**Background**

A model-yacht dealer supplies clubs with ready-to-sail boats, fitting each batch to one club's water, radios and spares. It needs a wind-driven racing monohull of the RG65 class, steered from the bank by a two-channel radio. It will sell about 60 a year at a middle price: cost matters, but a slow or leaky boat won't sell.

**Goals**

- One channel steers, at up to 1.5 m/s. The other trims the sails, in any wind up to the one that buries the bow, at about 3.6 N on the sails.
- It runs 3 hours on a 4.8 V pack, at up to 100 m from the sailor.
- Mast rake, sail fullness, twist and the sheeting angle of each sail can be set by hand on the bank.
- The rig comes off by hand and the keel with one common tool. No piece is then longer than 1.3 m.
- The pack can be charged or changed at the water without tools.
- The boat survives being knocked flat, lifted by its hull and carried on its side. Its bow must be soft in a collision.

**Constraints**

- Class limits: 650 mm overall length, 2,250 cm² of sail, rig 1,100 mm above the deck.
- Sailing mass 1 kg. Draught at most 450 mm.
- Fresh water, and salt water at times.
- The dealer stocks two servos, and the boat must take them:
  - standard: 40 x 20 x 38 mm, holes 48 x 10 mm apart, 120 degrees of travel, 0.5 N m rated and 1.0 N m stalled
  - micro: 23 x 12 x 26 mm, holes 28 mm apart, 0.1 N m rated and 0.2 N m stalled
- Packs and chargers use three-pin servo plugs at 2.54 mm pitch, plus in the middle.

The designer's answer:

**What the wind asks**

Three load cases size most of this boat. In the strongest useful wind, 3.6 N presses on the sails about 78 mm behind their hinges, which puts 0.28 N m on the booms. Knocked flat, a bulb of about 0.45 kg hangs 0.36 m from the middle of the hull: 4.5 x 0.36 = 1.6 N m. If all of that went through the mast into one shroud 61.5 mm off the centreline, it would pull 1.6 / 0.0615 = 26 N. With a margin I take 32 N there, and 20 N at the jib's swivel. Carried on its side, with a jolt, the boat puts 12 N on the bulb.

**A rig that can be set and taken off**

A swing rig, with both sails on one boom, needs only one sheet. But it ties the two sheeting angles together, and the brief wants each set alone. I choose a fixed mast, a mainsail and a jib on its own boom. Seen from the side, the sails come to about 1,420 and 798 cm².

The mast is pultruded carbon tube, 6 mm outside and 4 inside. Shroud, jib and backstay press it with about 32 + 20 + 11 = 63 N. Over 885 mm from deck to hounds, with pinned ends and 120 GPa, it buckles at π² x 120,000 x 51 / 885² = 77 N. A 5 x 3 tube would buckle at 40 N. The socket is 52 mm deep and adds some stiffness that I don't count.

Three wire hooks hold the stays. One snap holds the jib boom and another holds both sheets, so the rig lifts out by hand. Ten friction adjusters set stays, halyards, vang, topping lift and sheets. Each clew band slides on its boom against a silicone ring, which sets the fullness.

**160 mm of sheet from a 120 degree servo**

The main sheet runs from a ring on a post, 132 mm behind the mast, to an eye 127 mm out along the boom. To let the boom out 81 degrees it must pay out 160 mm. A plain arm on a servo with 120 degrees of sweep would need 160 / (2 sin 60°) = 92 mm. From the servo's place, 14 mm to port, it would reach 78 mm to starboard, where the hull's half breadth is 69.5. A drum winch turns several times, and the dealer's servos don't. So the line goes round a sheave on a 49 mm arm and doubles the travel.

In mid-travel the sheet has a lever of about 120 mm on the boom: 0.28 / 0.12 = 2.3 N. Doubled on the arm, that is 2 x 2.3 x 0.049 = 0.23 N m. With friction and an elastic cord that keeps the line taut, I estimate 0.38 N m against 0.5 rated. Hauled in, the arm points nearly along the line, and the same pull asks less than a third as much of the servo.

The line comes up through the deck in a hooded block with a 1.2 mm hole. The sheets themselves run on deck, where they can be seen and renewed.

**Steering**

At 1.5 m/s the blade takes about 6 N and asks 40 N mm, against the micro servo's 100. A fifth of the blade lies ahead of the stock, so it still trails. The 3 mm stainless stock is bent by 6 x 58 = 350 N mm where it leaves its tube: 350 / 2.65 = 132 MPa. The tube's head stands about 27 mm above the waterline, so it needs grease and no seal.

**Keel**

The fin is milled from 6061 plate, 44 mm in chord and 3.4 thick at the root. With 12 N on the bulb, the root carries 12 x 317 = 3,800 N mm on about 39 mm³, or 97 MPa, well under the alloy's 275. Carbon would be lighter, but means laying up and moulding each fin.

The bulb is turned from brass, 27 mm across and 144 long, and weighs 0.45 kg. One of 0.6 kg would bring the boat to 1.15, because formed plastic and aluminium weigh more than laminates. Lead would be slimmer and drag less, but needs casting. Brass takes its profile straight from the lathe and gives the screws a firm seat. In salt water brass would eat aluminium, so the anodised tang is bedded in epoxy, which also fills the wedge of up to 2 mm between the fin's rear edge and the bulb's tail, and nylon washers keep the screw heads off the brass. One M3 screw from the deck holds the whole keel.

**A thin skin on a stiff skeleton**

At 60 boats a year an injection mould is out of reach, and hand-laid glass costs hours per hull. Formed sheet needs only simple tools. Drawn downward in one piece, the hull would end at the stem in a slot 12 mm wide and 54 deep, where the sheet would tear or thin out. So I split it down the centreline: each half is then only 6 mm deep at the stem. The halves are ABS, 0.85 mm thick, and the deck is 0.5 mm ASA, routed for its hatches.

A skin that thin needs a skeleton. Laser-cut plywood makes the frames, tray and hatch frame, and spruce the inwales; tabs and notches locate them without a jig. The branched pieces are sintered in nylon powder, and those that keep the water out or lie in it are sealed with epoxy paint. The chief one is the fin box, which holds the fin's slot and the mast's socket in one piece from the bottom to the deck, so most of the load between mast and keel stays out of the skin. A plywood strut on each side ties the shroud's eye to the mast's column. Wire fittings are bent, and small round pieces turned. The sails are cut flat from 50 g/m² coated polyester, with slightly rounded seams that give them their belly.

**Gear, leads and water**

The receiver, servos and four-cell 0.8 Ah pack sit on one tray above the bilge. A 2 A resettable fuse guards the leads, which run low, clear of the sail arm. The aerial is pushed into a funnel under the radio hatch, and a nylon guide leads it up a tube beside the starboard shroud. The switch stands in the side deck under a rubber boot, so the three stick-on hatch patches stay shut while sailing. One is peeled to reach the pack.

**Order of work**

The skeleton is slotted together and bonded first, and the aerial guide threaded while it is open all round. The shells go on from both sides, then the deck and its fittings. The keel is drawn up into its box. Servos, pushrod, arm and pack go in through the hatches and come out the same way. The rig is last.

**Check against the brief**

- Length: 650 mm as drawn, with nothing in hand, so any excess misses the limit: the bumper must be made shorter, and every boat must be measured.
- Sail area: met on paper. It is about 2,219 cm² seen from the side, but the belly takes extra cloth, and laid flat the sails come to about 2,239, or 2,247 with the tapes folded round their front edges. Rear edges only 1 mm further aft would make that 2,264 and break the limit, so they must be trimmed by 1 mm, and the first pair is to be measured laid flat.
- Rig height: met, 1,098 mm above the flat deck, with so little in hand that each mast must be measured.
- Mass: not shown. The pieces add up to an estimated 0.99 kg, which leaves about 13 g for glue, paint and lines, so a complete boat must be weighed and the bulb shortened to suit; each millimetre off the bulb's waist saves 5 g. She floats level, with weight and buoyancy both centred about 300 mm from the transom. Against a bulb of 0.6 kg she has a quarter less righting moment: I estimate 1.4 N m times the sine of her heel. Close-hauled, in a wind that would put 3.6 N on the upright sails, 0.54 m above the middle of the fin, she settles at about 45 degrees, where 3.6 x 0.54 x cos² 45° and 1.4 x sin 45° both come to 1.0 N m. The heavier bulb would hold her at about 39, so the lighter one costs some speed to windward in a strong wind. Whether she is fast enough stays open until she sails against a rival; a lighter hull would free grams for the bulb.
- Draught: met at about 362 mm, if she floats 31 mm deep as I estimate.
- Sail trim: met on paper, 0.38 of 0.5 N m. Dirty sheaves could use up the rest.
- Steering: met, 40 of 100 N mm.
- Running time: 0.8 Ah / 0.25 A = 3.2 h, on an assumed current; the mean current is to be tested, and from 0.27 A up the pack must grow.
- Range of 100 m: to be tested.
- Settings by hand: met for fullness, twist and sheeting angles. Rake isn't shown: the socket's play lets the masthead move only 0.3 / 52 x 1,090 = 6 mm either way before the mast bends, so the socket must be lengthened fore and aft and wedged.
- Transport: met. The rig needs no tool and the keel one hex key; the longest piece is the mast with its crane, 1,141 mm.
- Pack: met, by hauling in the sails, peeling a patch, opening a strap and holding the sail line aside, since it crosses a corner of the pack. The fuse sits in the pack's own lead, so a spare pack needs one too. A pack too flat to haul is charged in place.
- Knock-down: not shown. The mast has only a fifth in hand, and how far the backstay bends it, pulling on a 65 mm crane, has yet to be worked out; if that is too far, the mast needs a stiffer tube.
- Carrying on the side: met on paper for the fin, at 97 MPa; the thin walls of its nylon box are to be tested.
- Lifting: to be tested. It takes 10 N, and I expect a fingertip to mark the skin at about 30 N.
- Soft bow: met, with 8 mm of rubber.
- Salt water: to be tested; it depends on the epoxy round the tang staying whole.
- Servos and plugs: met, both fit, with holes 48 x 10 and 28 mm apart, and pins at 2.54 mm with plus in the middle.
- Price: not costed; parts and hours for 60 boats must be priced before release.

Two more weak spots remain. The sail line's close hole is its only seal, so some water will get in, and a drain in the transom lets it out. How much is to be measured; if she proves leaky, the hole needs a raised tube. A bulkhead shuts off the bow against a collision, but that space is too small to float a flooded boat. Foam must be added for that, and isn't in the model yet.

design.py (build123d, millimetres) builds the pieces and their assembly, and ends with product, the parts list, where each made piece names the folder of its shop programs. Its other words: bodies: what moves as one, the first standing still; joins: how the copies of a body hold; joints: a tree, each at 0 in the pose drawn; holds_by: the pair that keeps a setting, or hand, or load; loops: pins that close a linkage; couples: gears, screws, belts and cables; cables: drawn only; order: each copy with the way it comes from, and how far; show: about six seconds of the product at work; stands: false if it is held, hung or bolted down; in_place: wound, tied or threaded where it sits; yearly: how many are made in a year; spec: the ratings, loads, sizes and flows of such a product; turn: leaves its place by turning; drives: what moves each axis; balances: it walks, flies, swims or balances. Part 1 of 3:

FILE: design.py
"""X runs from the transom to the bow and y to port. Heights are taken from the sheer; BOAT lifts the whole onto its bulb."""
from functools import cache
from math import acos, atan2, cos, degrees, pi, radians, sin, sqrt, tan

from build123d import *


LENGTH, BUMPER_L = 650, 8
STEM_X = LENGTH - BUMPER_L
SHEER = 409  # over the underside of the bulb
SKIN, DECK_T, BED, BOND = 0.85, 0.5, 0.19, 0.1  # shell, deck, the bed of glue against them, other glue lines
FLARE = 3.5  # of the topsides, degrees
# Stations: x, half breadth, depth, fullness (2 is an ellipse)
STATIONS = [(0, 56, 42, 4.2), (80, 63, 55, 3.4), (160, 67.5, 68, 2.9), (240, 69.5, 76, 2.6), (320, 68, 78, 2.5),
            (400, 62, 75, 2.4), (480, 49, 68, 2.3), (560, 30, 60, 2.3), (STEM_X, 6, 54, 3.4)]
# Crown of the foredeck: x, half width, height; its sections spring from CROWN_FOOT
CROWN = [(284, 54, -1), (312, 56, 4.5), (342, 65, 8.5), (400, 60, 11), (480, 47, 9.5), (560, 28, 5.5), (600, 17, 2.5), (632, 7, -0.8)]
CROWN_FOOT = -2
DECK_TOP = BED + DECK_T
HATCHES = {"tiller": (51, 58, 52), "radio": (145, 98, 76), "servo": (247, 66, 82)}  # middle x, length, width
HATCH_R, PATCH_LAP, PATCH_T = 8, 7, 0.1
TRANSOM_X, TRANSOM_T, DRAIN_D, BUNG_D, BUNG_BARB = 2.5, 1, 6, 6.8, 7.4
BULKHEAD_L, TONGUE = 8, (3, 2.6, 30)  # the bumper's tongue: length, width, height

# ---- Inside structure
PLY, FRAME_T, TAB_W, TAB_PLAY = 3, 2, 8, 0.3  # pads; frames and tray
INWALE_W, INWALE_T, INWALE_NOTCH = 6, 2.5, 1.5
KEELSON_W, KEELSON_T, FORK = 8, 1, (1.2, 5, 4)  # it laps the seam of the shells; a fork's prong: length, width, height
LAND_W, EYE_PAD = PATCH_LAP, (10.8, 5.6)  # the hatch frame under a patch's lap
TRAY_TOP, BRACE_TOP, BRACE_W = -39, -20.5, 13
FLOORS = {"stern": (87, (-22,)), "aft": (203, (-28, 14)), "fore": (276, (-30, 14))}  # x, and the tabs for the tray
FRAME_LEG, FRAME_RAIL, HEAD_TAB, BOW_FRAME_X = 11, 7, 3, 436
LIMBER_R, LIMBER_Y, CORNER_R, WINDOW_RAIL = 2.5, 9, 4, 5
TRAY_PLAN = [(83, -15), (83, -29), (140, -29), (150, -35), (207, -35), (222, -45), (270, -45), (282, -37), (282, 21), (260, 37), (236, 37), (214, 24), (199, 22), (174, 7), (134, 7), (126, -15)]
TRAY_WINDOWS = [((187, -11), (22, 34)), ((246, -18), (36, 30))]  # middle and size
BRACE_WINDOW = (61, (38, 5))  # middle x and size
STRUT_END, STRUT_RAIL, STRUT_FORKS, BULKHEAD_T, POST_HEAD_D, POST_NECK = 16, 5, (-8, -68), 1, 14, -8
PILOT_D, NYLON_PILOT_D = 1.6, 1.8  # for 2.2 mm tapping screws
M2_CLEAR, M3_CLEAR, M3_CORE, M3_SINK, BUSH_CHAMFER = 2.3, 3.4, 2.5, 6.72, 0.3
PRINT_PLAY = 0.3  # across a printed bore, spigot or fork

FIN_FRONT, FIN_CHORDS, FIN_T, FIN_PLATE, FIN_RAMP = 332, (44, 31), (3.4, 2.2), 4.76, 9  # chord and thickness at root and tip
FIN_PLAY, FIN_END_PLAY = 0.2, 0.3  # in its box, at each side and at each end
FIN_ROOT, FIN_HEAD_TOP, FIN_HEAD_X = -78, -4, (307, 323)
FIN_WINDOW = [(293.5, -65), (326.5, -65), (320.5, -18), (307, -18)]  # lightens the head
FIN_SCREW_X = sum(FIN_HEAD_X) / 2
FIN_X = FIN_FRONT - FIN_CHORDS[0] / 2
FOIL = [(0, 0.22), (0.03, 0.45), (0.1, 0.73), (0.2, 0.92), (0.35, 1), (0.55, 0.84), (0.8, 0.47), (1, 0.17)]  # share of chord, share of thickness
BULB_D, BULB_NOSE, BULB_WAIST, BULB_TAIL, BULB_TIP_R, BULB_TAIL_D, BULB_CANT = 27, 60, 24, 60, 5, 3, 2
BULB_LEAD = 20  # of its waist ahead of the fin, which floats the boat level
TANG_L, TANG_H, TANG_SCREWS, SLOT_W, BULB_COUNTERBORE = 27, 9, (-7, 7), 5, 7.94
BULB_Z = BULB_D / 2 + (BULB_WAIST / 2 - BULB_LEAD) * sin(radians(BULB_CANT)) + 0.1 - SHEER
FIN_TIP = round(BULB_Z + BULB_D / 2 + FIN_RAMP + 1)
WASHER = (7, 3.2, 0.5)
BOX_W, BOX_WALL, BOX_FOOT, FIN_BOSS_D, FIN_BOSS_TOP = 7.2, 1.2, -74, 8, 7.5
SPIGOT, FOOT_X, FOOT_W, MOUTH_FLARE = (54, 9.4), (280, 350), 15, 1.2  # the flare leads the fin in, at each side

RUDDER_X, STOCK_D, STOCK_TOP, STOCK_L, STOCK_FLAT = 35, 3, -11, 72, 0.4
STOCK_FLATS = ((1.5, 6.5), (54, STOCK_L))  # from its top
TUBE_D, TUBE_BORE, TUBE_TOP, TUBE_L, TUBE_HEAD_D, END_FLOAT = 4.5, 3.1, -19.2, 30, 7, 0.2
# A fifth of its area lies ahead of the stock, so that it trails
BLADE = [(-8, 9, 42, 5), (36, 8.5, 39, 4.5), (90, 6.5, 32, 2.2), (130, 4, 22, 1.2)]  # depth, nose ahead of the stock, chord, thickness
BLADE_RAKE = 7  # of its root, which follows the hull
TILLER_R, TILLER_T, TILLER_HUB_D, TILLER_H, HORN_R, ROD_D, ROD_HOLE, ROD_BEND, ROD_LEG = 15.5, 2, 13, 8, 14, 1.5, 1.6, 3, 5.5
TILLER_HUB = (-2.5, 0)  # off the stock, which leaves the screw a longer thread
KEEPER_D, KEEPER_BORE, KEEPER_L, SET_SCREW_L = 3.6, 1.1, 2.5, 8
TILLER_Z = TUBE_TOP + END_FLOAT
SET_SCREW_Z = TILLER_Z + TILLER_H / 2

# ---- Radio gear and sheet drive
SAIL_SERVO, SAIL_LUGS = (234, 14), [(x, y) for x in (-14, 34) for y in (-5, 5)]  # mates with a standard servo, holes at 48 x 10
RUDDER_SERVO, RUDDER_LUGS, RISER_H = (158, TILLER_R - HORN_R), [(-19.5, 0), (8.5, 0)], 6  # mates with a micro servo, holes 28 apart
SAIL_CASE, RUDDER_CASE, CASE_PLAY = (10, 40, 20), (-5.5, 23, 12), 0.5  # middle ahead of the shaft, length, width
SERVO_PAD, RISER, RISER_OFFSET = (7.4, 22), (8.6, 11), 2
LEAD_OUTLET, LEAD_NOTCH = (2.5, 4.4, 3), (3, 5)  # where a servo's lead leaves its case: length, width, height; the way for it through tray and pad
HORN_TOP, MICRO_HORN_TOP, LUG_T = 17.5, 16, 2.5  # over the seat of the lugs
GROMMET_D, GROMMET_H, EYELET_BORE = 6.4, 4, 2.5  # in the standard servo's lugs
HORN_T, HORN_PCD, HORN_BOSS = 3, 14, 6  # mates with a 20 mm aluminium disc horn, four M3 on a circle of 14
ARM_R, ARM_T, ARM_EASED, ARM_SWEEP = 49, 3, 114, 120  # hauled in, the arm points at the bow
ARM_ENDS, ARM_WINDOW = (12, 5), (28, 7)
SHEAVE_D, SHEAVE_H, SHEAVE_BORE, SHEAVE_ROOT, GROOVE_W, SHEAVE_PLAY = 15, 3.6, 2.1, 12.5, 1.6, 0.2
SHEAVE_PIN, PIN_SEAT = (2, 8), 1.98  # a dowel pin, and the reamed hole that grips it
SHEAVE_GAP, SHEAVE_ROOM = SHEAVE_H + 2 * SHEAVE_PLAY, SHEAVE_D / 2 + 0.4  # closer than the line is thick, so that it can't leave the groove
GUARD_T, GUARD_R, GUARD_REACH, GUARD_TURN = 1.5, 3.2, 11, 65  # its foot stands where the line never runs
GUARD_H = SHEAVE_GAP + GUARD_T
STERN_BLOCK, BLOCK_TURN, BLOCK_R, BLOCK_FOOT, BLOCK_FLANGE, LINE_HOLE = (14, -41, -2.5), 10, 9, -4, (2, 1), 1.2  # flange: width, thickness
BLOCK_TOP, BLOCK_RISE = 10, 7.5  # over its pin; the line leaves its nose at this angle, toward the sheet post
DEAD_END, SNAP_RUN = (-53, -13), 168
PACK, PACK_SIZE, STRAP_W, STRAP_T, FENCE = (246, -19.2), (45, 42, 11), 10, 0.8, (36, 8)
RECEIVER, RECEIVER_SIZE, TAPE = (115, -23), (30, 20, 11), (20, 10, 1)
SOCKET, SOCKET_SIZE = (248, 32), (20, 10, 5)  # of the switch harness, for the pack's plug
PLUG_SIZE, PLUG_IN, PLUG_GRIP, PIN_PITCH = (14, 7.8, 2.5), 6, 0.04, 2.54  # mates with a three-pin servo plug
LEAD_HOLE, LEAD_HOLE_D, CORE_D = (160, -21), 13, 1.1
FUSE_D, FUSE_L, FUSE_LEAD = 3.6, 12, 4
GUIDE_D, GUIDE_BORE, GUIDE_BEND, GUIDE_GRIP = 3, 2, 15, 5  # the tube that leads the aerial from the radio hatch to its boss, and how far each end goes in
GUIDE_STOP, GUIDE_THROAT, GUIDE_SLEEVE_D = 1, 2.4, 6.4  # the collar in the boss that both tubes butt on
FUNNEL, FUNNEL_SIZE, FUNNEL_MOUTH, FUNNEL_LIP = (159, -32), (9, 6), 4.4, 1  # on the tray's edge; length, and width and height
GUIDE_KNEES, HOLE_RIM = (175, 195), 2.8  # where the guide swings outboard, under the sail arm's way; plywood round a hole in a floor

# ---- Deck fittings
EYE_WIRE, EYE_R, EYE_LEG, EYE_HOLE = 1.2, 2.2, 9.5, 1.3  # staples
EYE_RISE = EYE_R + EYE_WIRE / 2 + BOND
STERN_EYE_X, CHAIN_X, CHAIN_Y, JIB_EYE_X, JIB_EYE_RISE = 9, 349, 61.5, 531, 0.8
HOOK_WIRE, HOOK_R, HOOK_L, HOOK_TAIL, HOOK_EYE = EYE_WIRE, 2, 6.5, 3.1, 296  # its gate springs over a deck eye; the eye's turn in degrees
SNAP_WIRE, SNAP_L, SNAP_R, SNAP_EYE_R, SNAP_CATCH = 0.6, 10, 1.8, 1.1, (2, 2.4, 1)  # a fishing snap: length between its bights, nose, eye and catch
POST_X, POST_D, POST_FOOT, POST_BEND, POST_TURN = 204, 2, -9, 4, 45  # the main sheet's post, on the beam between two hatches
POST_FLANGE, POST_SPIGOT, POST_BOSS = (14, 16, 1.2), 4.4, (7, 4.8)  # its socket under the beam
FAIRLEAD, FAIRLEAD_R, FAIRLEAD_RIM = (210, 0, 30.5), 2.2, 1.4  # the ring on the post, nearly level with the boom's eye
FERRULE_D, FERRULE_NOSE, FERRULE_L = 2.6, 1.5, 4.7  # of the ring
SWITCH, BOOT_D, BOOT_H = (313, -55), 9, 9
SWITCH_BODY, SWITCH_BUSH, BUTTON = (8, 8, 11), (5, 6.5), (3, 3.5)  # diameter and length of bush and button
AERIAL, AERIAL_LEAN = (338, -56), 3  # leans outboard; close by the shroud, so that the boom clears it
AERIAL_D, AERIAL_BORE, AERIAL_L, AERIAL_FOOT = 4, 3, 133, -7
AERIAL_BOSS_D, AERIAL_BOSS_OFFSET, AERIAL_LEDGE, CAP_BORE = 9, 2, (7, 14), 3.6

# ---- Mast and booms: pultruded carbon tube
MAST_X, MAST_D, MAST_BORE, MAST_TOP, MAST_HEEL = 342, 6, 4, 1088, -42
SOCKET_D, SOCKET_TOP, RING_D, RING_BORE = 9, 10.5, 9.5, MAST_D + PRINT_PLAY
VANG_Z, VANG_H, GOOSE_Z, GOOSE_H, COLLAR_D, STOP_H, RING_PLAY = 16, 10, 36, 12, 8, 3, 0.2
COLLAR_Z = VANG_Z + VANG_H / 2 + RING_PLAY
COLLAR_H = GOOSE_Z - GOOSE_H / 2 - RING_PLAY - COLLAR_Z
PIN_R, FORK_W, FORK_GAP, VANG_EYE = 9.5, 7.2, 3.2, (7.5, -2)
HOUNDS_Z, HOUNDS_H, SHROUD_EYE, FORESTAY_EYE = 896, 8, (6, 1.8), (6.5, -2)
CRANE_D, CRANE_L, CRANE_BEND, CRANE_RISE, CRANE_LEG, CRANE_HOLE = 2.5, 63, 5, 2, 14, (0.8, 3)
HALYARD_HOLE, HALYARD_X = 1, 10  # across the crane, two diameters clear of its bend
MAST_PLUG_L, MAST_PLUG_HEAD = 11, 1.5
BOOM_D, BOOM_BORE, BOOM_START = 5, 4, 5
BOOM_END_L, BOOM_END_RIM = 12, 1.4
BAND_D, BAND_W, BAND_EYE, LUG_W, TIE_HOLE = 7, 4, 5, 2, 1.8  # eyes
BOOM_RING_BORE, BOOM_RING_W = 4, 5  # as cut: stretched over a wet boom, a ring holds 2.5 N or more, which is enough for an outhaul
MAIN_OUT, MAIN_LIMIT, MAIN_BOOM_L, MAIN_RISE = 77, 81, 278, 1  # degrees to port, and as far as its sheet lets it go
MAIN_BANDS = {"tack": 9, "vang": 74, "adjuster": 79, "clew": 258}  # from the gooseneck's pin
MAIN_SHEET_X, JIB_SHEET_X = 117, 138  # the eyes that take the sheets; the main's lies just ahead of the post's ring
CLEW_STOP = (BAND_W + BOOM_RING_W) / 2  # a clew's band slides on its boom, and the sail draws it against a ring: the outhaul
MAIN_RINGS = [150, 232, MAIN_BANDS["clew"] - CLEW_STOP]  # two are spare
JIB_OUT, JIB_LIMIT, JIB_BOOM = 86, 92, (-52, 172)  # its ends, aft of the swivel
JIB_BANDS = {"stay": -49, "tack": -40, "swivel": 0, "adjuster": 31, "clew": 160, "lift": 169}
EYE_UP = ("stay", "tack", "clew", "lift")  # the other bands carry their eye under the boom
JIB_RINGS = [-22, 112, JIB_BANDS["clew"] - CLEW_STOP]  # two are spare
MAIN_IN, JIB_IN = 3, 5  # degrees off the centre line when hauled in
JIB_LEAD_X, JIB_GUIDE = 405, (352, -13)  # deck eyes for the jib sheet
SWIVEL_R, SWIVEL_WIRE, SWIVEL_L = 1.5, 0.9, 7

CLOTH, SEAM, BATTEN_T, BATTEN_W, SLEEVE_W = 0.1, 6, 0.3, 5, 9
BROADSEAM = 0.005  # the round of a panel's upper edge, as a share of its length: taped at an even lap, it gives the sail its belly
CORD, TIE_R, TIE_REACH, SAIL_HOLE, LINE, STAY_D, BOWLINE = 0.6, 2, 10, 1.2, 0.5, 0.4, 4
EYELET_D, EYELET_WALL, EYELET_FLANGE = 2, 0.25, 4.5  # in each corner, through panel and patch
LUFF_TAPE_W, LUFF_TAPE_R, LUFF_TAPE_Z = 10, 0.18, (46, 1032)  # folded over the main's luff, and onto its tack and head patches
MAIN_CAMBER, MAIN_LUFF, MAIN_TACK_Z = 700, 5, 45
MAIN_LEECH = [(273, 50), (241, 230), (194, 400), (144, 560), (92, 730), (45, 900), (13, 1045)]  # aft of the mast, height
MAIN_SEAMS, LUFF_TIES, LUFF_HOLE = (162, 398, 666), (90, 220, 350, 480, 610, 740, 860, 945, 1022), 9.5
BATTENS = {"low": (300, 70), "middle": (540, 55), "top": (790, 35)}  # height, length
BATTEN_INSET, BATTEN_PATCH = 2, (12, 7)  # from the leech; a patch backs each end of a batten
JIB_CAMBER, JIB_LUFF, JIB_HEAD_W, JIB_ROACH, JIB_SEAMS, JIB_SEAM_SLANT = 330, 716, 12, 7, (244, 488), 9
PATCH_R = {"tack": 30, "clew": 38, "head": 40}
LANYARD_TOP, BOWSIE_RUN, VANG_RUN, BIGHT_R = 126, 62, 40, 1.6  # a run is from an eye to its bowsie
STAY_LANYARD, HEAD_RUN, ELASTIC_D = 50, 24, 0.8  # the forestay's lanyard, its run and the main halyard's
MAIN_SHEET_RUN, JIB_SHEET_RUN, HEAD_LOOP = 18, 42, 11  # the runs of the sheets under their booms; a halyard's loop through the head of its sail
BOWSIE = (13, 4, 1.5, 3, 1)  # length, width, thickness, and the pitch and size of its four holes

BOAT = Pos(0, 0, SHEER)
UP = (Align.CENTER, Align.CENTER, Align.MIN)
DOWN = (Align.CENTER, Align.CENTER, Align.MAX)


# ======== Shared shapes
def hull_section(x, half, depth, fullness, wall=0, rim=0):
    """A station, less a wall: a superellipse with flared topsides, closed across the sheer or a rim above it."""
    lean, points, steps = min(depth * tan(radians(FLARE)), 0.45 * half), [], list(range(17))
    for k in steps:
        across, down = cos(k * pi / 16), abs(sin(k * pi / 16))
        reach = (abs(across) ** fullness + down ** fullness) ** (-1 / fullness)
        points.append(Vector(x, (half - lean * reach * down) * reach * across, -depth * reach * down))
    chords = [Vector(0, 0, -1), *(b - a for a, b in zip(points, points[2:])), Vector(0, 0, 1)]
    points = [point + chord.normalized().cross(Vector(wall, 0, 0)) for point, chord in zip(points, chords)]
    wide = half - wall + rim * tan(radians(FLARE))
    top = [points[-1], *([(x, -wide, rim), (x, wide, rim)] if rim else []), points[0]]
    return Wire([Edge.make_spline(points, parameters=steps), *(Edge.make_line(a, b) for a, b in zip(top, top[1:]))])


@cache
def hull_body(wall=0, rim=0):
    return Solid.make_loft([hull_section(*row, wall, rim) for row in STATIONS])


def hull_room():
    """What is glued into the shell reaches this far."""
    return hull_body(SKIN + BED)


def sliced(solid, plane):
    return plane.to_local_coords(solid.intersect(Face.make_rect(4 * LENGTH, 4 * LENGTH, plane)).faces()[0])


def station(x):
    return sliced(hull_room(), Plane.YZ.offset(x))


@cache
def sheer_line(wall, depth=0.01):
    return sliced(hull_body(wall), Plane.XY.offset(-depth))


@cache
def crown(lift):
    """The solid under the foredeck's crown."""
    def arch(x, half, height):
        left, right = (x, -half, CROWN_FOOT + lift), (x, half, CROWN_FOOT + lift)
        return Wire([Edge.make_spline([Vector(left), Vector(x, 0, height + lift), Vector(right)], parameters=[0, 1, 2]), Edge.make_line(right, left)])
    return Solid.make_loft([arch(*row) for row in CROWN])


@cache
def deck_height(x, y=0):
    return max(p.Z for p, _ in crown(DECK_TOP).find_intersection_points(Axis((x, y, 0), (0, 0, 1))))


def foil(nose, chord, thickness, z, swell=0):
    """A symmetric section with its nose toward +x, and lands at both edges."""
    sides = [[Vector(nose - u * chord, side * (v * thickness / 2 + swell), z) for u, v in FOIL] for side in (1, -1)]
    curves = [Edge.make_spline(side, parameters=[sqrt(u + 0.02) for u, _ in FOIL]) for side in sides]
    return Face(Wire([curves[0], Edge.make_line(sides[0][-1], sides[1][-1]), curves[1], Edge.make_line(sides[1][0], sides[0][0])]))


def tube(outside, bore, length):
    with BuildPart() as part:
        with BuildSketch():
            Circle(outside / 2)
            Circle(bore / 2, mode=Mode.SUBTRACT)
        extrude(amount=length)
    return part.part


def turned(profile):
    """A piece revolved about z from its (radius, z) corners."""
    with BuildPart() as part:
        with BuildSketch(Plane.XZ):
            Polygon(*profile, align=None)
        revolve(axis=Axis.Z)
    return part.part


def bush_profile(outside, bore, length, chamfer=BUSH_CHAMFER):
    r, b = outside / 2, bore / 2
    return [(b + chamfer, 0), (r - chamfer, 0), (r, chamfer), (r, length - chamfer), (r - chamfer, length), (b + chamfer, length), (b, length - chamfer), (b, chamfer)]


def wire_form(corners, d, radius):
    """Round wire along a path in the xz plane, bent at its corners."""
    with BuildPart() as part:
        with BuildLine(Plane.XZ) as path:
            FilletPolyline(*corners, radius=radius)
        with BuildSketch(Plane((corners[0][0], 0, corners[0][1]), z_dir=(corners[1][0] - corners[0][0], 0, corners[1][1] - corners[0][1]))):
            Circle(d / 2)
        sweep(path=path.wire())
    return part.part


def round_two(first, span, second):
    """The line round a circle at the origin and another at x = span."""
    a = acos((first - second) / span)
    p, q = (first * cos(a), first * sin(a)), (span + second * cos(a), second * sin(a))
    return Wire([Edge.make_line(p, q), Edge.make_three_point_arc(q, (span + second, 0), (q[0], -q[1])),
                 Edge.make_line((q[0], -q[1]), (p[0], -p[1])), Edge.make_three_point_arc((p[0], -p[1]), (-first, 0), p)])


def two_discs(first, span, second):
    return -Face(round_two(first, span, second))


def cord_loop(span, first, second, d=CORD):
    """A tied loop in the xy plane."""
    path = round_two(first, span, second)
    with BuildPart() as part:
        with BuildSketch(Plane(path @ 0, z_dir=path % 0)):
            Circle(d / 2)
        sweep(path=path)
    return part.part


# ======== Hull
@cache
def hull_skin():
    with BuildPart() as part:
        add(hull_body())
        add(hull_body(SKIN), mode=Mode.SUBTRACT)
        with BuildSketch():
            with Locations((FIN_X, 0)):
                SlotOverall(SPIGOT[0] + 2 * BOND, SPIGOT[1] + 2 * BOND)
            with Locations((RUDDER_X, 0)):
                Circle(TUBE_D / 2 + BOND)
        extrude(amount=2 * FIN_ROOT, mode=Mode.SUBTRACT)
    return part.part


def hull_shell(side):
    """The halves butt on the centre line, over the keelsons."""
    with BuildPart() as part:
        add(hull_skin())
        split(bisect_by=Plane((0, 0, 0), z_dir=(0, side, 0)))
    return part.part


def make_port_hull_shell():
    return hull_shell(1)


def make_starboard_hull_shell():
    return hull_shell(-1)


def legs(x=0, y=0, across=False):
    """Where a deck eye's two legs go in."""
    return [(x, y + off) if across else (x + off, y) for off in (-EYE_R, EYE_R)]


STAY_EYES = [(STERN_EYE_X, 0), (CHAIN_X, CHAIN_Y), (CHAIN_X, -CHAIN_Y)]
SHEET_EYES = [(JIB_LEAD_X, 0), JIB_GUIDE]
EYE_HOLES = [*(leg for eye in [*STAY_EYES, (JIB_EYE_X, 0)] for leg in legs(*eye)), *(leg for eye in SHEET_EYES for leg in legs(*eye, True))]
SWITCH_HOLE = SWITCH_BUSH[0] + 2 * BOND
DECK_HOLES = [(MAST_X, 0, SOCKET_D + 2 * BOND), (FIN_SCREW_X, 0, FIN_BOSS_D + 2 * BOND), (*SWITCH, SWITCH_HOLE),
              (*AERIAL, AERIAL_D + PRINT_PLAY), (POST_X, 0, POST_D + PRINT_PLAY), *((x, y, EYE_HOLE) for x, y in EYE_HOLES)]
BLOCK_CORNER = 1.5


def block_slot():
    """The opening for the stern block."""
    with BuildSketch() as slot:
        with Locations(STERN_BLOCK[:2]):
            RectangleRounded(2 * BLOCK_R + PRINT_PLAY, SHEAVE_PIN[1] + PRINT_PLAY, BLOCK_CORNER + PRINT_PLAY / 2, rotation=BLOCK_TURN)
    return slot.sketch


def make_deck():
    outline, slot = sheer_line(0), block_slot()
    with BuildPart() as part:
        with BuildSketch(Plane.XY.offset(BED)):
            add(outline)
        extrude(amount=DECK_T, dir=(0, 0, 1))
        add(crown(DECK_TOP))
        split(bisect_by=Plane.XY.offset(BED))
        add(crown(BED), mode=Mode.SUBTRACT)
        with BuildSketch():
            for x, length, width in HATCHES.values():
                with Locations((x, 0)):
                    RectangleRounded(length, width, HATCH_R)
            for x, y, d in DECK_HOLES:
                with Locations((x, y)):
                    Circle(d / 2)
            add(slot)
        extrude(amount=2 * SOCKET_TOP, mode=Mode.SUBTRACT)
    return part.part


def hatch_patch(hatch):
    _, length, width = HATCHES[hatch]
    with BuildPart() as part:
        with BuildSketch():
            RectangleRounded(length + 2 * PATCH_LAP, width + 2 * PATCH_LAP, HATCH_R + PATCH_LAP)
        extrude(amount=PATCH_T)
    return part.part


def make_tiller_patch():
    return hatch_patch("tiller")


def make_radio_patch():
    return hatch_patch("radio")


def make_servo_patch():
    return hatch_patch("servo")


def make_transom():
    outline = station(TRANSOM_X)
    with BuildPart() as part:
        with BuildSketch():
            add(outline)
            with Locations((0, SET_SCREW_Z)):  # the drain, through which a driver also reaches the tiller's screw
                Circle(DRAIN_D / 2, mode=Mode.SUBTRACT)
        extrude(amount=TRANSOM_T, dir=(0, 0, 1))
    return part.part


TONGUE_Z = -4 - TONGUE[2] / 2


def make_bow_bulkhead():
    with BuildPart() as part:
        with Locations((STEM_X - BULKHEAD_L / 2, 0, 0)):
            Box(BULKHEAD_L, 40, 80, align=DOWN)
        add(Pos(0, 0, BED) * hull_room(), mode=Mode.INTERSECT)  # clear of the forefoot, where the shell gathers
        with BuildSketch(Plane.YZ.offset(STEM_X)):
            with Locations((0, TONGUE_Z)):
                SlotOverall(TONGUE[2], TONGUE[1], rotation=90)
        extrude(amount=-TONGUE[0] - 0.5, mode=Mode.SUBTRACT)
        with Locations((STEM_X - BULKHEAD_L, 0, -3)):  # hollowed from aft
            Box(BULKHEAD_L - 2, 6, 36, align=DOWN, mode=Mode.SUBTRACT)
    return part.part


def make_bumper():
    _, half, depth, fullness = STATIONS[-1]
    nose = BUMPER_L - BOND
    rows = [(0, 0, 0), (0.5 * nose, 1.3, 0.7), (0.85 * nose, 2.7, 2), (nose, 4.2, 4)]  # x, and how far the sides and the forefoot draw in
    sections = [Face(hull_section(x, half - side, depth + DECK_TOP - foot - 0.04 * x, fullness)).moved(Location((0, 0, DECK_TOP - 0.04 * x))) for x, side, foot in rows]
    with BuildPart() as part:
        loft(sections)
        with BuildSketch(Plane.YZ):
            with Locations((0, TONGUE_Z)):
                SlotOverall(TONGUE[2], TONGUE[1], rotation=90)
        extrude(amount=-TONGUE[0])
    return part.part


# ======== Inside structure. Keelsons, frames, inwales and hatch frame slot together, and the shells are bonded onto them
AFT_END, FORE_END = TRANSOM_X + TRANSOM_T + BOND, STEM_X - BULKHEAD_L - BOND
NOTCHED = [(BOW_FRAME_X, FRAME_T), (JIB_EYE_X - BULKHEAD_T / 2, BULKHEAD_T)]  # x and thickness of what the inwales hold in notches


@cache
def inwale_y(x):
    """Its inner edge."""
    return sheer_line(SKIN + BED, INWALE_T).intersect(Edge.make_line((x, 0), (x, LENGTH))).edges()[0].length - INWALE_W


@cache
def keel_line():
    return sliced(hull_room(), Plane.XZ)


@cache
def keelson_top(x):
    return keel_line().intersect(Edge.make_line((x, 0), (x, -LENGTH))).edges()[0].bounding_box().min.Y + KEELSON_T


def keelson(start, end, frames):
    """A strip over the seam of the shells, with a fork for the foot of each frame (x, thickness) and a prong to butt with at each end."""
    profile, (length, width, high) = keel_line(), FORK
    prongs = [(x + thickness / 2 + side * (thickness + TAB_PLAY + length) / 2, 0, keelson_top(x) + high) for x, thickness in frames for side in (-1, 1)]
    prongs += [(x, 0, keelson_top(x) + high) for x in (start + length / 2, end - length / 2)]
    with BuildPart() as part:
        with BuildSketch(Plane.XZ):
            with Locations((start, BRACE_TOP)):
                Rectangle(end - start, -FIN_ROOT, align=(Align.MIN, Align.MAX))
            with Locations((0, KEELSON_T)):
                add(profile, mode=Mode.SUBTRACT)
        extrude(amount=KEELSON_W / 2, both=True)
        with Locations(*prongs):
            Box(length, width, high + KEELSON_T, align=DOWN)
    return part.part


def make_aft_keelson():
    strip = keelson(AFT_END, FOOT_X[0] - BOND, [(x, FRAME_T) for x, _ in FLOORS.values()])
    with BuildPart() as part:
        add(strip)
        with Locations((RUDDER_X, 0, TUBE_TOP - TUBE_L)):  # seals the rudder tube into the hull
            Cone(9, TUBE_D / 2 + 1.2, 7, align=UP)
            Cylinder((TUBE_D + PRINT_PLAY) / 2, TUBE_L, align=UP, mode=Mode.SUBTRACT)
        add(hull_room(), mode=Mode.INTERSECT)
    return part.part


def make_fore_keelson():
    strip = keelson(FOOT_X[1] + BOND, FORE_END, NOTCHED)
    with BuildPart() as part:
        add(strip)
        add(hull_room(), mode=Mode.INTERSECT)
    return part.part


def make_inwale():
    outline, notches = sheer_line(SKIN + BED, INWALE_T), [(x + thickness / 2, thickness, inwale_y(x)) for x, thickness in NOTCHED]
    with BuildPart() as part:
        with BuildSketch():
            add(outline)
            with Locations((0, -INWALE_W)):
                add(outline, mode=Mode.SUBTRACT)
            with Locations((AFT_END, BOND)):
                Rectangle(FORE_END - AFT_END, LENGTH, align=Align.MIN, mode=Mode.INTERSECT)
            for x, thickness, y in notches:
                with Locations((x, y)):
                    Rectangle(thickness + TAB_PLAY, 2 * INWALE_NOTCH, mode=Mode.SUBTRACT)
            with Locations(*legs(CHAIN_X, CHAIN_Y)):
                Circle(EYE_HOLE / 2, mode=Mode.SUBTRACT)
        extrude(amount=INWALE_T, dir=(0, 0, 1))
    return part.part


def make_hatch_frame():
    """Lies between the inwales, under the lap of every patch, and carries the stern block, the sheet post and the switch."""
    outline, slot, (last, length, _) = sheer_line(SKIN + BED, INWALE_T), block_slot(), HATCHES["servo"]
    heads, front = [(x + FRAME_T / 2, inwale_y(x)) for x, _ in FLOORS.values()], last + length / 2 + LAND_W
    with BuildPart() as part:
        with BuildSketch():
            for x, length, width in HATCHES.values():
                with Locations((x, 0)):
                    RectangleRounded(length + 2 * LAND_W, width + 2 * LAND_W, HATCH_R + LAND_W)
            with Locations(*[(x, 0) for x, _ in heads[:2]]):  # beams
                Rectangle(LAND_W + FRAME_T, LENGTH)
            with Locations((front, 0)):
                Rectangle(front - FLOORS["fore"][0] + HEAD_TAB, LENGTH, align=(Align.MAX, Align.CENTER))
            with Locations((AFT_END, 0)):
                Rectangle(2 * (STERN_EYE_X - AFT_END) + 1, LENGTH, align=(Align.MIN, Align.CENTER))
                Rectangle(STERN_BLOCK[0] + BLOCK_R + HEAD_TAB, LENGTH, align=(Align.MIN, Align.MAX))
            with Locations((SWITCH[0] + BOOT_D, SWITCH[1] + BOOT_D - 2)):
                Rectangle(SWITCH[0] + BOOT_D - front + 1, LENGTH, align=Align.MAX)
            for side in (1, -1):
                with Locations((0, side * (INWALE_W + BOND))):
                    add(outline, mode=Mode.INTERSECT)
            for x, length, width in HATCHES.values():
                with Locations((x, 0)):
                    RectangleRounded(length, width, HATCH_R, mode=Mode.SUBTRACT)
            with Locations(*[(x, side * y) for x, y in heads for side in (1, -1)]):  # for the tabs of the floors
                Rectangle(FRAME_T + TAB_PLAY, 2 * HEAD_TAB + TAB_PLAY, mode=Mode.SUBTRACT)
            add(slot, mode=Mode.SUBTRACT)
            with Locations(SWITCH):
                Circle(SWITCH_HOLE / 2, mode=Mode.SUBTRACT)
            with Locations(*legs(STERN_EYE_X)):
                Circle(EYE_HOLE / 2, mode=Mode.SUBTRACT)
            with Locations((POST_X, 0)):
                Circle((POST_SPIGOT + PRINT_PLAY) / 2, mode=Mode.SUBTRACT)
        extrude(amount=FRAME_T, dir=(0, 0, 1))
    return part.part


def frame_blank(x, thickness):
    """The station at the frame's narrower face, with a notch that straddles the keelson."""
    outline, seat = station(x if inwale_y(x) < inwale_y(x + thickness) else x + thickness), max(keelson_top(x), keelson_top(x + thickness))
    with BuildSketch() as blank:
        add(outline)
        with Locations((0, seat)):
            Rectangle(KEELSON_W + TAB_PLAY, KEELSON_W, align=(Align.CENTER, Align.MAX), mode=Mode.SUBTRACT)
    return blank.sketch


def frame_window(blank, side, bottom, fullness):
    box = blank.bounding_box()
    return Plane.YZ.to_local_coords(Face(hull_section(0, box.max.X - side, box.size.Y - bottom, fullness)))


def crown_station(x):
    return sliced(crown(0), Plane.YZ.offset(x))


def floor(which, holes=()):
    """A frame from inwale to inwale, with tabs for the tray and the hatch frame, and limber holes."""
    x, tabs = FLOORS[which]
    blank, seat, edge, keel = frame_blank(x, FRAME_T), TRAY_TOP - FRAME_T, inwale_y(x) - BOND, keelson_top(x) - KEELSON_T
    window = frame_window(blank, FRAME_LEG, FRAME_RAIL, 3)
    with BuildPart() as part:
        with BuildSketch():
            add(blank)
            add(window, mode=Mode.SUBTRACT)
            with BuildSketch() as rail:
                with Locations((0, seat)):
                    Rectangle(LENGTH, WINDOW_RAIL if which != "stern" else LENGTH, align=(Align.CENTER, Align.MAX))
                add(blank, mode=Mode.INTERSECT)
            with Locations(*[(y, seat + FRAME_T / 2) for y in tabs]):
                Rectangle(TAB_W, FRAME_T)
            if which == "stern":  # a post for the rudder brace
                with Locations((0, seat)):
                    Rectangle(BRACE_W, BRACE_TOP - FRAME_T - seat, align=(Align.CENTER, Align.MIN))
                    Rectangle(TAB_W, BRACE_TOP - seat, align=(Align.CENTER, Align.MIN))
            Rectangle(2 * (edge - HEAD_TAB), 2 * FRAME_T, mode=Mode.SUBTRACT)  # ledges for the hatch frame and the inwales
            with Locations((edge + INWALE_W, 0), (-edge - INWALE_W, 0)):
                Rectangle(2 * INWALE_W, 2 * INWALE_T, mode=Mode.SUBTRACT)
            with Locations((LIMBER_Y, keel), (-LIMBER_Y, keel)):
                Circle(LIMBER_R, mode=Mode.SUBTRACT)
            for at, d in holes:
                with Locations(at):
                    Circle(d / 2 + HOLE_RIM)
                    Circle(d / 2, mode=Mode.SUBTRACT)
        extrude(amount=FRAME_T, dir=(0, 0, 1))
    return part.part


def make_stern_floor():
    return floor("stern", [(DEAD_END, LINE_HOLE)])


def make_aft_floor():
    return floor("aft", [(GUIDE_WAY, GUIDE_D + TAB_PLAY)])


def make_fore_floor():
    return floor("fore", [(GUIDE_WAY, GUIDE_D + TAB_PLAY)])


def crowned_blank(x, thickness):
    """A section up to the foredeck, with ledges for the inwales and shoulders that enter their notches."""
    blank, arch, shoulder = frame_blank(x, thickness), crown_station(x + thickness), inwale_y(x) + INWALE_NOTCH - BOND
    with BuildSketch() as section:
        add(blank)
        add(arch)
        with Locations((shoulder + INWALE_W, 0), (-shoulder - INWALE_W, 0)):
            Rectangle(2 * INWALE_W, 2 * INWALE_T, mode=Mode.SUBTRACT)
    return section.sketch


def make_bow_frame():
    blank, keel = crowned_blank(*NOTCHED[0]), keelson_top(BOW_FRAME_X) - KEELSON_T
    window = frame_window(frame_blank(*NOTCHED[0]), FRAME_LEG - HEAD_TAB, FRAME_RAIL, 2.3)
    half, top = window.bounding_box().max.X - FRAME_RAIL, blank.bounding_box().max.Y - FRAME_RAIL
    with BuildPart() as part:
        with BuildSketch():
            add(blank)
            with BuildSketch(mode=Mode.SUBTRACT):
                add(window)
                Rectangle(LENGTH, 2 * INWALE_T, mode=Mode.SUBTRACT)
                with BuildLine():  # its top follows the crown
                    ThreePointArc((-half, -INWALE_T), (0, top), (half, -INWALE_T))
                    Line((half, -INWALE_T), (-half, -INWALE_T))
                make_face()
            with Locations((LIMBER_Y, keel + 1), (-LIMBER_Y, keel + 1)):
                Circle(LIMBER_R, mode=Mode.SUBTRACT)
        extrude(amount=FRAME_T, dir=(0, 0, 1))
    return part.part


def make_jib_bulkhead():
    """Shuts the bow off from the rest of the hull, and takes the jib's pull from its deck eye to the shells."""
    x, blank = NOTCHED[1][0], crowned_blank(*NOTCHED[1])
    with BuildPart() as head:
        with Locations((JIB_EYE_X, 0, POST_NECK)):
            Cone(POST_HEAD_D / 4, POST_HEAD_D / 2, SOCKET_TOP - POST_NECK, align=UP)
        add(crown(BOND / 2), mode=Mode.INTERSECT)
    with BuildPart() as part:
        with BuildSketch(Plane.YZ.offset(x)):
            add(blank)
        extrude(amount=BULKHEAD_T, dir=(1, 0, 0))
        add(head.part)
        with Locations(*[(x, y, JIB_EYE_Z - EYE_LEG - 0.5) for x, y in legs(JIB_EYE_X)]):
            Cylinder((EYE_WIRE + PRINT_PLAY) / 2, 2 * EYE_LEG, align=UP, mode=Mode.SUBTRACT)
    return part.part


def make_rudder_brace():
    x = FLOORS["stern"][0] + FRAME_T / 2
    with BuildPart() as part:
        with BuildSketch() as plan:
            with Locations((AFT_END, 0)):
                Rectangle(x + WINDOW_RAIL - AFT_END, BRACE_W, align=(Align.MIN, Align.CENTER))
            fillet(plan.vertices().group_by(Axis.X)[-1], CORNER_R)
            with Locations((RUDDER_X, 0)):
                Circle(TUBE_D / 2 + BOND, mode=Mode.SUBTRACT)
            with Locations((x, 0)):
                Rectangle(FRAME_T + TAB_PLAY, TAB_W + TAB_PLAY, mode=Mode.SUBTRACT)
            with Locations((BRACE_WINDOW[0], 0)):
                SlotOverall(*BRACE_WINDOW[1], mode=Mode.SUBTRACT)
        extrude(amount=FRAME_T)
    return part.part


SAIL_SCREWS = [(SAIL_SERVO[0] + x, SAIL_SERVO[1] + y) for x, y in SAIL_LUGS]
RUDDER_SCREWS = [(RUDDER_SERVO[0] + x, RUDDER_SERVO[1] + y) for x, y in RUDDER_LUGS]
FENCE_Y = PACK[1] - PACK_SIZE[1] / 2 - TAB_PLAY - FRAME_T / 2  # the servo's case stops the pack to port, and the strap fore and aft


def make_radio_tray():
    with BuildPart() as part:
        with BuildSketch() as plan:
            Polygon(*TRAY_PLAN, align=None)
            fillet(plan.vertices(), CORNER_R)
            middle, length, width = SAIL_CASE
            with Locations((SAIL_SERVO[0] + middle, SAIL_SERVO[1])):
                Rectangle(length + CASE_PLAY, width + CASE_PLAY, mode=Mode.SUBTRACT)
            with Locations((SAIL_SERVO[0] + middle - (length + CASE_PLAY) / 2, SAIL_SERVO[1])):
                RectangleRounded(2 * LEAD_NOTCH[0], LEAD_NOTCH[1], 1, mode=Mode.SUBTRACT)
            middle, length, width = RUDDER_CASE
            with Locations((RUDDER_SERVO[0] + middle, RUDDER_SERVO[1] + width / 2)):  # open to port: the servo slides in with its lead under the tray
                Rectangle(length + CASE_PLAY, 2 * width + CASE_PLAY, mode=Mode.SUBTRACT)
            with Locations(*[(x + FRAME_T / 2, y) for x, tabs in FLOORS.values() for y in tabs]):
                Rectangle(FRAME_T + TAB_PLAY, TAB_W + TAB_PLAY, mode=Mode.SUBTRACT)
            with Locations((PACK[0], FENCE_Y)):
                Rectangle(2 * TAB_W + TAB_PLAY, FRAME_T + TAB_PLAY, mode=Mode.SUBTRACT)
            with Locations(*[(PACK[0] + side * (PACK_SIZE[0] / 2 + 1), PACK[1]) for side in (-1, 1)]):
                Rectangle(PLY, STRAP_W + 2, mode=Mode.SUBTRACT)
            with Locations(LEAD_HOLE):
                Circle(LEAD_HOLE_D / 2, mode=Mode.SUBTRACT)
            for middle, size in TRAY_WINDOWS:
                with Locations(middle):
                    RectangleRounded(*size, CORNER_R, mode=Mode.SUBTRACT)
            with Locations(*SAIL_SCREWS, *RUDDER_SCREWS):
                Circle(PILOT_D / 2, mode=Mode.SUBTRACT)
        extrude(amount=FRAME_T)
    return part.part


def make_battery_fence():
    with BuildPart() as part:
        with BuildSketch() as side:
            Rectangle(*FENCE, align=(Align.CENTER, Align.MIN))
            fillet(side.vertices().group_by(Axis.Y)[-1], CORNER_R)
            Rectangle(2 * TAB_W, FRAME_T, align=(Align.CENTER, Align.MAX))
        extrude(amount=FRAME_T)
    return part.part


def pad(size, holes, d, thickness=PLY):
    with BuildPart() as part:
        with BuildSketch():
            RectangleRounded(*size, 1)
            with Locations(*holes):
                Circle(d / 2, mode=Mode.SUBTRACT)
        extrude(amount=thickness)
    return part.part


def make_servo_pad():
    blank = pad(SERVO_PAD, [(0, y) for _, y in SAIL_LUGS[:2]], PILOT_D)
    with BuildPart() as part:
        add(blank)
        with BuildSketch():
            with Locations((SERVO_PAD[0] / 2, 0)):
                RectangleRounded(2 * LEAD_NOTCH[0], LEAD_NOTCH[1], 1)
        extrude(amount=PLY, mode=Mode.SUBTRACT)
    return part.part


def make_servo_riser():
    return pad(RISER, [(-RISER_OFFSET, 0)], NYLON_PILOT_D, RISER_H)


def make_eye_pad():
    return pad(EYE_PAD, legs(), EYE_HOLE)


def make_aerial_boss():
    """Seals the tube into the deck, and reaches under the inwale. The guide enters from below; the bore only widens on the aerial's way up."""
    middle = (AERIAL[0], AERIAL[1] + AERIAL_BOSS_OFFSET)
    with BuildPart() as head:
        with Locations(middle):
            Cylinder(AERIAL_BOSS_D / 2, SOCKET_TOP, align=UP)
        add(crown(0), mode=Mode.INTERSECT)
    with BuildPart() as part:
        with Locations(middle):
            Cylinder(AERIAL_BOSS_D / 2, INWALE_T, align=DOWN)
        add(head.part)
        with BuildSketch(Plane.XY.offset(-INWALE_T)):
            with Locations((AERIAL[0], AERIAL[1] - 1)):
                RectangleRounded(*AERIAL_LEDGE, 1, align=(Align.MAX, Align.CENTER))
        extrude(amount=-PLY)
        with Locations(AERIAL_AT * Pos(0, 0, -GUIDE_STOP - GUIDE_GRIP)):
            Cylinder(GUIDE_SLEEVE_D / 2, GUIDE_STOP + GUIDE_GRIP - AERIAL_FOOT, align=UP)
            Cylinder(seat := (GUIDE_D + PRINT_PLAY) / 2, GUIDE_GRIP, align=UP, mode=Mode.SUBTRACT)
            Cone(seat + 0.5, seat, 0.5, align=UP, mode=Mode.SUBTRACT)
            Cylinder(GUIDE_THROAT / 2, AERIAL_L, align=UP, mode=Mode.SUBTRACT)
        with Locations(AERIAL_AT):
            Cylinder((AERIAL_D + PRINT_PLAY) / 2, AERIAL_L, align=UP, mode=Mode.SUBTRACT)
    return part.part


def make_aerial_funnel():
    """Holds the guide's mouth on the tray, in view under the radio hatch. Its lip lies against the tray's edge."""
    length, width = FUNNEL_SIZE
    throat, seat = length - GUIDE_GRIP, (GUIDE_D + PRINT_PLAY) / 2
    with BuildPart() as part:
        with BuildSketch(Plane.YZ):
            Rectangle(width, width)
            with Locations((-width / 2, 0)):
                Rectangle(FUNNEL_LIP, width / 2 + FRAME_T, align=Align.MAX)
        extrude(amount=length)
        with BuildSketch():
            Polygon((0, 0), (length, 0), (length, seat + BUSH_CHAMFER), (length - BUSH_CHAMFER, seat), (throat, seat), (throat, GUIDE_BORE / 2 - PRINT_PLAY / 2),
                    (throat - GUIDE_STOP, GUIDE_BORE / 2 - PRINT_PLAY / 2), (0, FUNNEL_MOUTH / 2), align=None)
        revolve(axis=Axis.X, mode=Mode.SUBTRACT)
    return part.part


@cache
def guide_path():
    """From the funnel, outboard, forward through two floors, and up into the boss."""
    y, z = GUIDE_WAY
    with BuildLine() as path:
        FilletPolyline((FUNNEL[0] + FUNNEL_SIZE[0] - GUIDE_GRIP, FUNNEL[1], z), (GUIDE_KNEES[0], FUNNEL[1], z), (GUIDE_KNEES[1], y, z), (AERIAL[0], y, z),
                       spot(AERIAL_AT, 0, 0, -GUIDE_STOP), radius=GUIDE_BEND)
    return path.wire()


def make_aerial_guide():
    path = guide_path()
    with BuildPart() as part:
        with BuildSketch(Plane(path @ 0, z_dir=path % 0)):
            Circle(GUIDE_D / 2)
            Circle(GUIDE_BORE / 2, mode=Mode.SUBTRACT)
        sweep(path=path)
    return part.part


def make_post_socket():
    """Its spigot enters the beam of the hatch frame from below, and the sheet post stands on the floor of its bore."""
    *flange, thickness = POST_FLANGE
    foot, bore = POST_FOOT + FRAME_T, (POST_D + PRINT_PLAY) / 2
    with BuildPart() as part:
        with BuildSketch():
            RectangleRounded(*flange, CORNER_R)
        extrude(amount=-thickness)
        Cone(POST_BOSS[1] / 2, POST_BOSS[0] / 2, 1 - foot, align=DOWN)
        Cylinder(POST_SPIGOT / 2, FRAME_T, align=UP)
        with Locations((0, 0, foot)):
            Cylinder(bore, -POST_FOOT, align=UP, mode=Mode.SUBTRACT)
        with Locations((0, 0, FRAME_T)):
            Cone(bore, bore + BUSH_CHAMFER, BUSH_CHAMFER, align=DOWN, mode=Mode.SUBTRACT)
    return part.part


STRUT_X = CHAIN_X - EYE_PAD[0] / 2 - BOND - FRAME_T / 2


def make_shroud_strut():
    """Ties the shroud's eye and the shell to the mast's column."""
    inner, outer, top, shell = SOCKET_D / 2 + BOND, CHAIN_Y + 6, -INWALE_T, station(STRUT_X + FRAME_T / 2)
    with BuildPart() as part:
        with BuildSketch():
            Polygon((inner, top), (inner, BOX_FOOT + BOND), (inner + 4, BOX_FOOT + BOND), (outer, top - STRUT_END), (outer, top), align=None)
            add(shell, mode=Mode.INTERSECT)
            with BuildSketch(mode=Mode.SUBTRACT) as window:
                Polygon((inner + STRUT_RAIL, top - STRUT_RAIL), (inner + STRUT_RAIL, BOX_FOOT + 2 * STRUT_RAIL), (outer - STRUT_END / 2, top - STRUT_RAIL), align=None)
                fillet(window.vertices(), 2)
        extrude(amount=FRAME_T)
    return part.part


def fin_head(grow=0):
    """The corners of the fin's head, seen from the side."""
    aft, knee = FIN_FRONT - FIN_CHORDS[0], FIN_ROOT + FIN_RAMP
    return [(aft - grow, FIN_ROOT - 10 * grow), (FIN_FRONT + grow, FIN_ROOT - 10 * grow), (FIN_FRONT + grow, knee),
            (FIN_HEAD_X[1] + grow, FIN_HEAD_TOP), (FIN_HEAD_X[0] - grow, FIN_HEAD_TOP), (aft - grow, knee)]

def make_fin_box():
    with BuildPart() as gate:  # what lies against the deck
        with Locations((MAST_X, 0, 0)):
            Cylinder(SOCKET_D / 2 + 2, 20, align=UP)
        with Locations((FIN_SCREW_X, 0, 0)):
            Cylinder(FIN_BOSS_D / 2 + 2, 20, align=UP)
        with Locations(((FIN_SCREW_X + MAST_X) / 2, 0, 0)):
            Box(MAST_X - FIN_SCREW_X, 3, 20, align=UP)
        with BuildSketch():  # backs the eye that leads the jib sheet past the mast
            with Locations((MAST_X, 0)):
                add(two_discs(2.5, (guide := Vector(JIB_GUIDE) - Vector(MAST_X, 0)).length, EYE_R + 2), rotation=degrees(atan2(guide.Y, guide.X)))
        extrude(amount=20)
        add(crown(0), mode=Mode.INTERSECT)
    with BuildPart() as spigot:  # fills the slot in the shell
        with BuildSketch(Plane.XY.offset(BOX_FOOT)):
            with Locations((FIN_X, 0)):
                SlotOverall(*SPIGOT)
        extrude(amount=-10)
        add(hull_body(), mode=Mode.INTERSECT)
    with BuildPart() as part:
        with BuildSketch(Plane.XY.offset(BOX_FOOT)):  # foot
            with Locations((sum(FOOT_X) / 2, 0)):
                RectangleRounded(FOOT_X[1] - FOOT_X[0], FOOT_W, 3)
        extrude(amount=-10)
        add(Pos(0, 0, BOND / 2) * hull_room(), mode=Mode.INTERSECT)
        add(spigot.part)
        with BuildSketch(Plane.XZ):  # trunk
            aft = FIN_FRONT - FIN_CHORDS[0] - FIN_END_PLAY - BOX_WALL
            Polygon((aft, BOX_FOOT), (FIN_FRONT + 2, BOX_FOOT), (FIN_FRONT + 2, FIN_ROOT + FIN_RAMP),
                    (FIN_HEAD_X[1] + 2, 0), (FIN_HEAD_X[0] - 1, 0), (aft, FIN_ROOT + FIN_RAMP + 1), align=None)
        extrude(amount=BOX_W / 2, both=True)
        with Locations((FOOT_X[0], 0, BOX_FOOT)):  # heel, for the keelson
            Box(aft - FOOT_X[0], *FORK[1:], align=(Align.MIN, Align.CENTER, Align.MIN))
        with Locations((MAST_X - 9, 0, BOX_FOOT)):  # web
            Box(16, BOX_WALL, -BOX_FOOT, align=UP)
        with Locations((MAST_X, 0, BOX_FOOT)):  # mast column, with flats for the struts
            Box(SOCKET_D - 0.6, SOCKET_D, -BOX_FOOT, align=UP)
        add(gate.part)
        with Locations((MAST_X, 0, 0)):
            Cylinder(SOCKET_D / 2, SOCKET_TOP, align=UP)
        with Locations((FIN_SCREW_X, 0, 0)):
            Cylinder(FIN_BOSS_D / 2, FIN_BOSS_TOP, align=UP)
        with Locations(*[(STRUT_X + side * (FRAME_T + TAB_PLAY + FORK[0]) / 2, 0, z) for z in STRUT_FORKS for side in (-1, 1)]):  # forks for the struts
            Box(FORK[0], SOCKET_D + FORK[1], FORK[2])
        with Locations(*[(x, y, 0) for x, y in legs(*JIB_GUIDE, True)]):
            Cylinder((EYE_WIRE + PRINT_PLAY) / 2, 20, align=UP, mode=Mode.SUBTRACT)
        with BuildSketch(Plane.XZ):
            Polygon(*fin_head(FIN_END_PLAY), align=None)
        extrude(amount=(slot := FIN_PLATE / 2 + FIN_PLAY), both=True, mode=Mode.SUBTRACT)
        with BuildSketch(Plane.YZ.offset(FIN_X)):  # flared mouth
            mouth = [(slot - BOND, BOX_FOOT), (slot + MOUTH_FLARE, FIN_ROOT), (slot + MOUTH_FLARE, FIN_ROOT - 1)]
            Polygon(*mouth[::-1], *((-y, z) for y, z in mouth), align=None)
        extrude(amount=FIN_CHORDS[0] / 2 + FIN_END_PLAY, both=True, mode=Mode.SUBTRACT)
        with Locations((FIN_SCREW_X, 0, FIN_BOSS_TOP)):
            Cylinder(M3_CLEAR / 2, 20, align=DOWN, mode=Mode.SUBTRACT)
        with Locations((MAST_X, 0, MAST_HEEL)):
            Cylinder(RING_BORE / 2, SOCKET_TOP - MAST_HEEL, align=UP, mode=Mode.SUBTRACT)
        with Locations((MAST_X, 0, (MAST_HEEL + BOX_FOOT) / 2)):  # a window under the socket
            Box(SOCKET_D, SOCKET_D - 3.6, MAST_HEEL - BOX_FOOT - 8, mode=Mode.SUBTRACT)
        with Locations((MAST_X, 0, SOCKET_TOP)):
            Cone(RING_BORE / 2, RING_BORE / 2 + 0.4, 0.4, align=DOWN, mode=Mode.SUBTRACT)
    return part.part


# ======== Keel
BULB = Pos(FIN_X, 0, BULB_Z) * Rot(0, -BULB_CANT, 0)  # its x runs toward the nose, from the middle of the slot
SLOT_FLOOR = BULB_D / 2 - TANG_H
FIN_SWELL = FIN_PLATE / 2 - FOIL[-1][1] * min(FIN_T) / 2 + 0.1
FIN_TAP, FIN_DRILL = 10, 11.5
FIN_HOLES = [Pos(FIN_SCREW_X, 0, FIN_HEAD_TOP) * Rot(180, 0, 0), *(BULB * Pos(x, 0, SLOT_FLOOR) for x in TANG_SCREWS)]


def on_bulb(x, z):
    point = (BULB * Pos(x, 0, z)).position
    return point.X, point.Z


def fin_outline():
    """The blank, seen from the side: head, blade, shoulder over the bulb, and tang."""
    head, half, shoulder = fin_head(), FIN_CHORDS[1] / 2, BULB_D / 2 + BOND
    tang = [(-half, shoulder), (-TANG_L / 2, shoulder), (-TANG_L / 2, SLOT_FLOOR), (TANG_L / 2, SLOT_FLOOR), (TANG_L / 2, shoulder), (half, shoulder)]
    foot = [on_bulb(*corner) for corner in tang]
    return [*head[1:], head[0], (FIN_X - half, FIN_TIP), (FIN_X - half, foot[0][1]), *foot[1:-1], (FIN_X + half, foot[-1][1]), (FIN_X + half, FIN_TIP)]


def fin_rows():
    """Nose, chord, thickness, height and swell of the foil's sections: it runs out to the plate's thickness at both ends."""
    root, tip = ((FIN_X + chord / 2, chord, thickness) for chord, thickness in zip(FIN_CHORDS, FIN_T))
    return [(*root, FIN_ROOT + FIN_RAMP, FIN_SWELL), (*root, FIN_ROOT, 0), (*tip, FIN_TIP, 0), (*tip, FIN_TIP - FIN_RAMP, FIN_SWELL)]


def make_fin():
    rows = fin_rows()
    with BuildPart() as blade:
        loft([foil(*row) for row in rows], ruled=True)
        Box(2 * LENGTH, FIN_PLATE, 2 * LENGTH, mode=Mode.INTERSECT)
    with BuildPart() as part:
        with BuildSketch(Plane.XZ):
            Polygon(*fin_outline(), align=None)
            with Locations((FIN_X, FIN_ROOT + FIN_RAMP)):
                Rectangle(LENGTH, FIN_ROOT - FIN_TIP + 2 * FIN_RAMP, align=(Align.CENTER, Align.MAX), mode=Mode.SUBTRACT)
            with BuildSketch(Plane.XY, mode=Mode.SUBTRACT) as window:
                Polygon(*FIN_WINDOW, align=None)
                fillet(window.vertices(), CORNER_R)
        extrude(amount=FIN_PLATE / 2, both=True)
        add(blade.part)
        with Locations(*FIN_HOLES):  # M3
            Cylinder(1.5, FIN_TAP, align=UP, mode=Mode.SUBTRACT)
            Cylinder(M3_CORE / 2, FIN_DRILL, align=UP, mode=Mode.SUBTRACT)
    return part.part


BULB_SEAT = SLOT_FLOOR - 12.5  # under the screws' nylon washers


def bulb_arcs():
    """Radii of the nose and tail arcs, and where the nose arc meets the tip's ball (along, across)."""
    r, run, fall = BULB_D / 2, BULB_NOSE - BULB_TIP_R, BULB_D / 2 - BULB_TAIL_D / 2
    nose = (run ** 2 + r ** 2 - BULB_TIP_R ** 2) / (2 * (r - BULB_TIP_R))
    share = nose / (nose - BULB_TIP_R)
    return nose, (BULB_TAIL ** 2 + fall ** 2) / (2 * fall), (BULB_LEAD + BULB_WAIST / 2 + run * share, r - nose + (nose - r) * share)


def make_bulb():
    (nose, tail, meet), r = bulb_arcs(), BULB_D / 2
    aft, fore = BULB_LEAD - BULB_WAIST / 2, BULB_LEAD + BULB_WAIST / 2
    with BuildPart() as part:
        with BuildSketch():
            with BuildLine():
                Polyline((fore + BULB_NOSE, 0), (aft - BULB_TAIL, 0), (aft - BULB_TAIL, BULB_TAIL_D / 2))
                RadiusArc((aft - BULB_TAIL, BULB_TAIL_D / 2), (aft, r), tail)
                Line((aft, r), (fore, r))
                RadiusArc((fore, r), meet, nose)
                RadiusArc(meet, (fore + BULB_NOSE, 0), BULB_TIP_R)
            make_face()
        revolve(axis=Axis.X)
        with BuildSketch(Plane.XY.offset(SLOT_FLOOR)):
            SlotOverall(TANG_L + SLOT_W, SLOT_W)
        extrude(amount=BULB_D, mode=Mode.SUBTRACT)
        with Locations(*[(x, 0, BULB_SEAT) for x in TANG_SCREWS]):
            Cylinder(M3_CLEAR / 2, BULB_D, align=UP, mode=Mode.SUBTRACT)
            Cylinder(BULB_COUNTERBORE / 2, BULB_D, align=DOWN, mode=Mode.SUBTRACT)
    return part.part


# ======== Rudder
BLADE_Z = TUBE_TOP - TUBE_L - END_FLOAT  # the seat under the tube
TUBE_NECK = TUBE_L - TUBE_TOP + BRACE_TOP  # under its head


def make_rudder_stock():
    with BuildPart() as part:
        Cylinder(STOCK_D / 2, STOCK_L, align=DOWN)
        for start, end in STOCK_FLATS:
            with Locations((STOCK_FLAT - STOCK_D / 2, 0, -start)):
                Box(STOCK_D, STOCK_D, end - start, align=(Align.MAX, Align.CENTER, Align.MAX), mode=Mode.SUBTRACT)
    return part.part


def make_rudder_blade():
    step, floor_z, bore = STOCK_TOP - STOCK_FLATS[1][0] - BLADE_Z, STOCK_TOP - STOCK_L - BLADE_Z, (STOCK_D + PRINT_PLAY) / 2
    with BuildPart() as part:
        loft([foil(nose, chord, thickness, -depth, 0.15) for depth, nose, chord, thickness in BLADE])
        split(bisect_by=Plane((0, 0, 0.5), z_dir=(sin(radians(BLADE_RAKE)), 0, cos(radians(BLADE_RAKE)))), keep=Keep.BOTTOM)
        Box(TUBE_D + 1, 10, 5, align=UP, mode=Mode.SUBTRACT)
        Cylinder(bore, -step + 1, align=DOWN, mode=Mode.SUBTRACT)
        with BuildSketch():  # the flat of the stock keys the blade
            Circle(bore)
            with Locations((STOCK_FLAT - bore, 0)):
                Rectangle(STOCK_D, 2 * STOCK_D, align=(Align.MAX, Align.CENTER), mode=Mode.SUBTRACT)
        extrude(amount=floor_z, mode=Mode.SUBTRACT)
    return part.part


def make_rudder_tube():
    """Its head seats on the brace, and carries the tiller."""
    bush = bush_profile(TUBE_D, TUBE_BORE, TUBE_L)
    return turned([*bush[:3], (TUBE_D / 2, TUBE_NECK), (TUBE_HEAD_D / 2, TUBE_NECK), *bush_profile(TUBE_HEAD_D, TUBE_BORE, TUBE_L)[3:]])
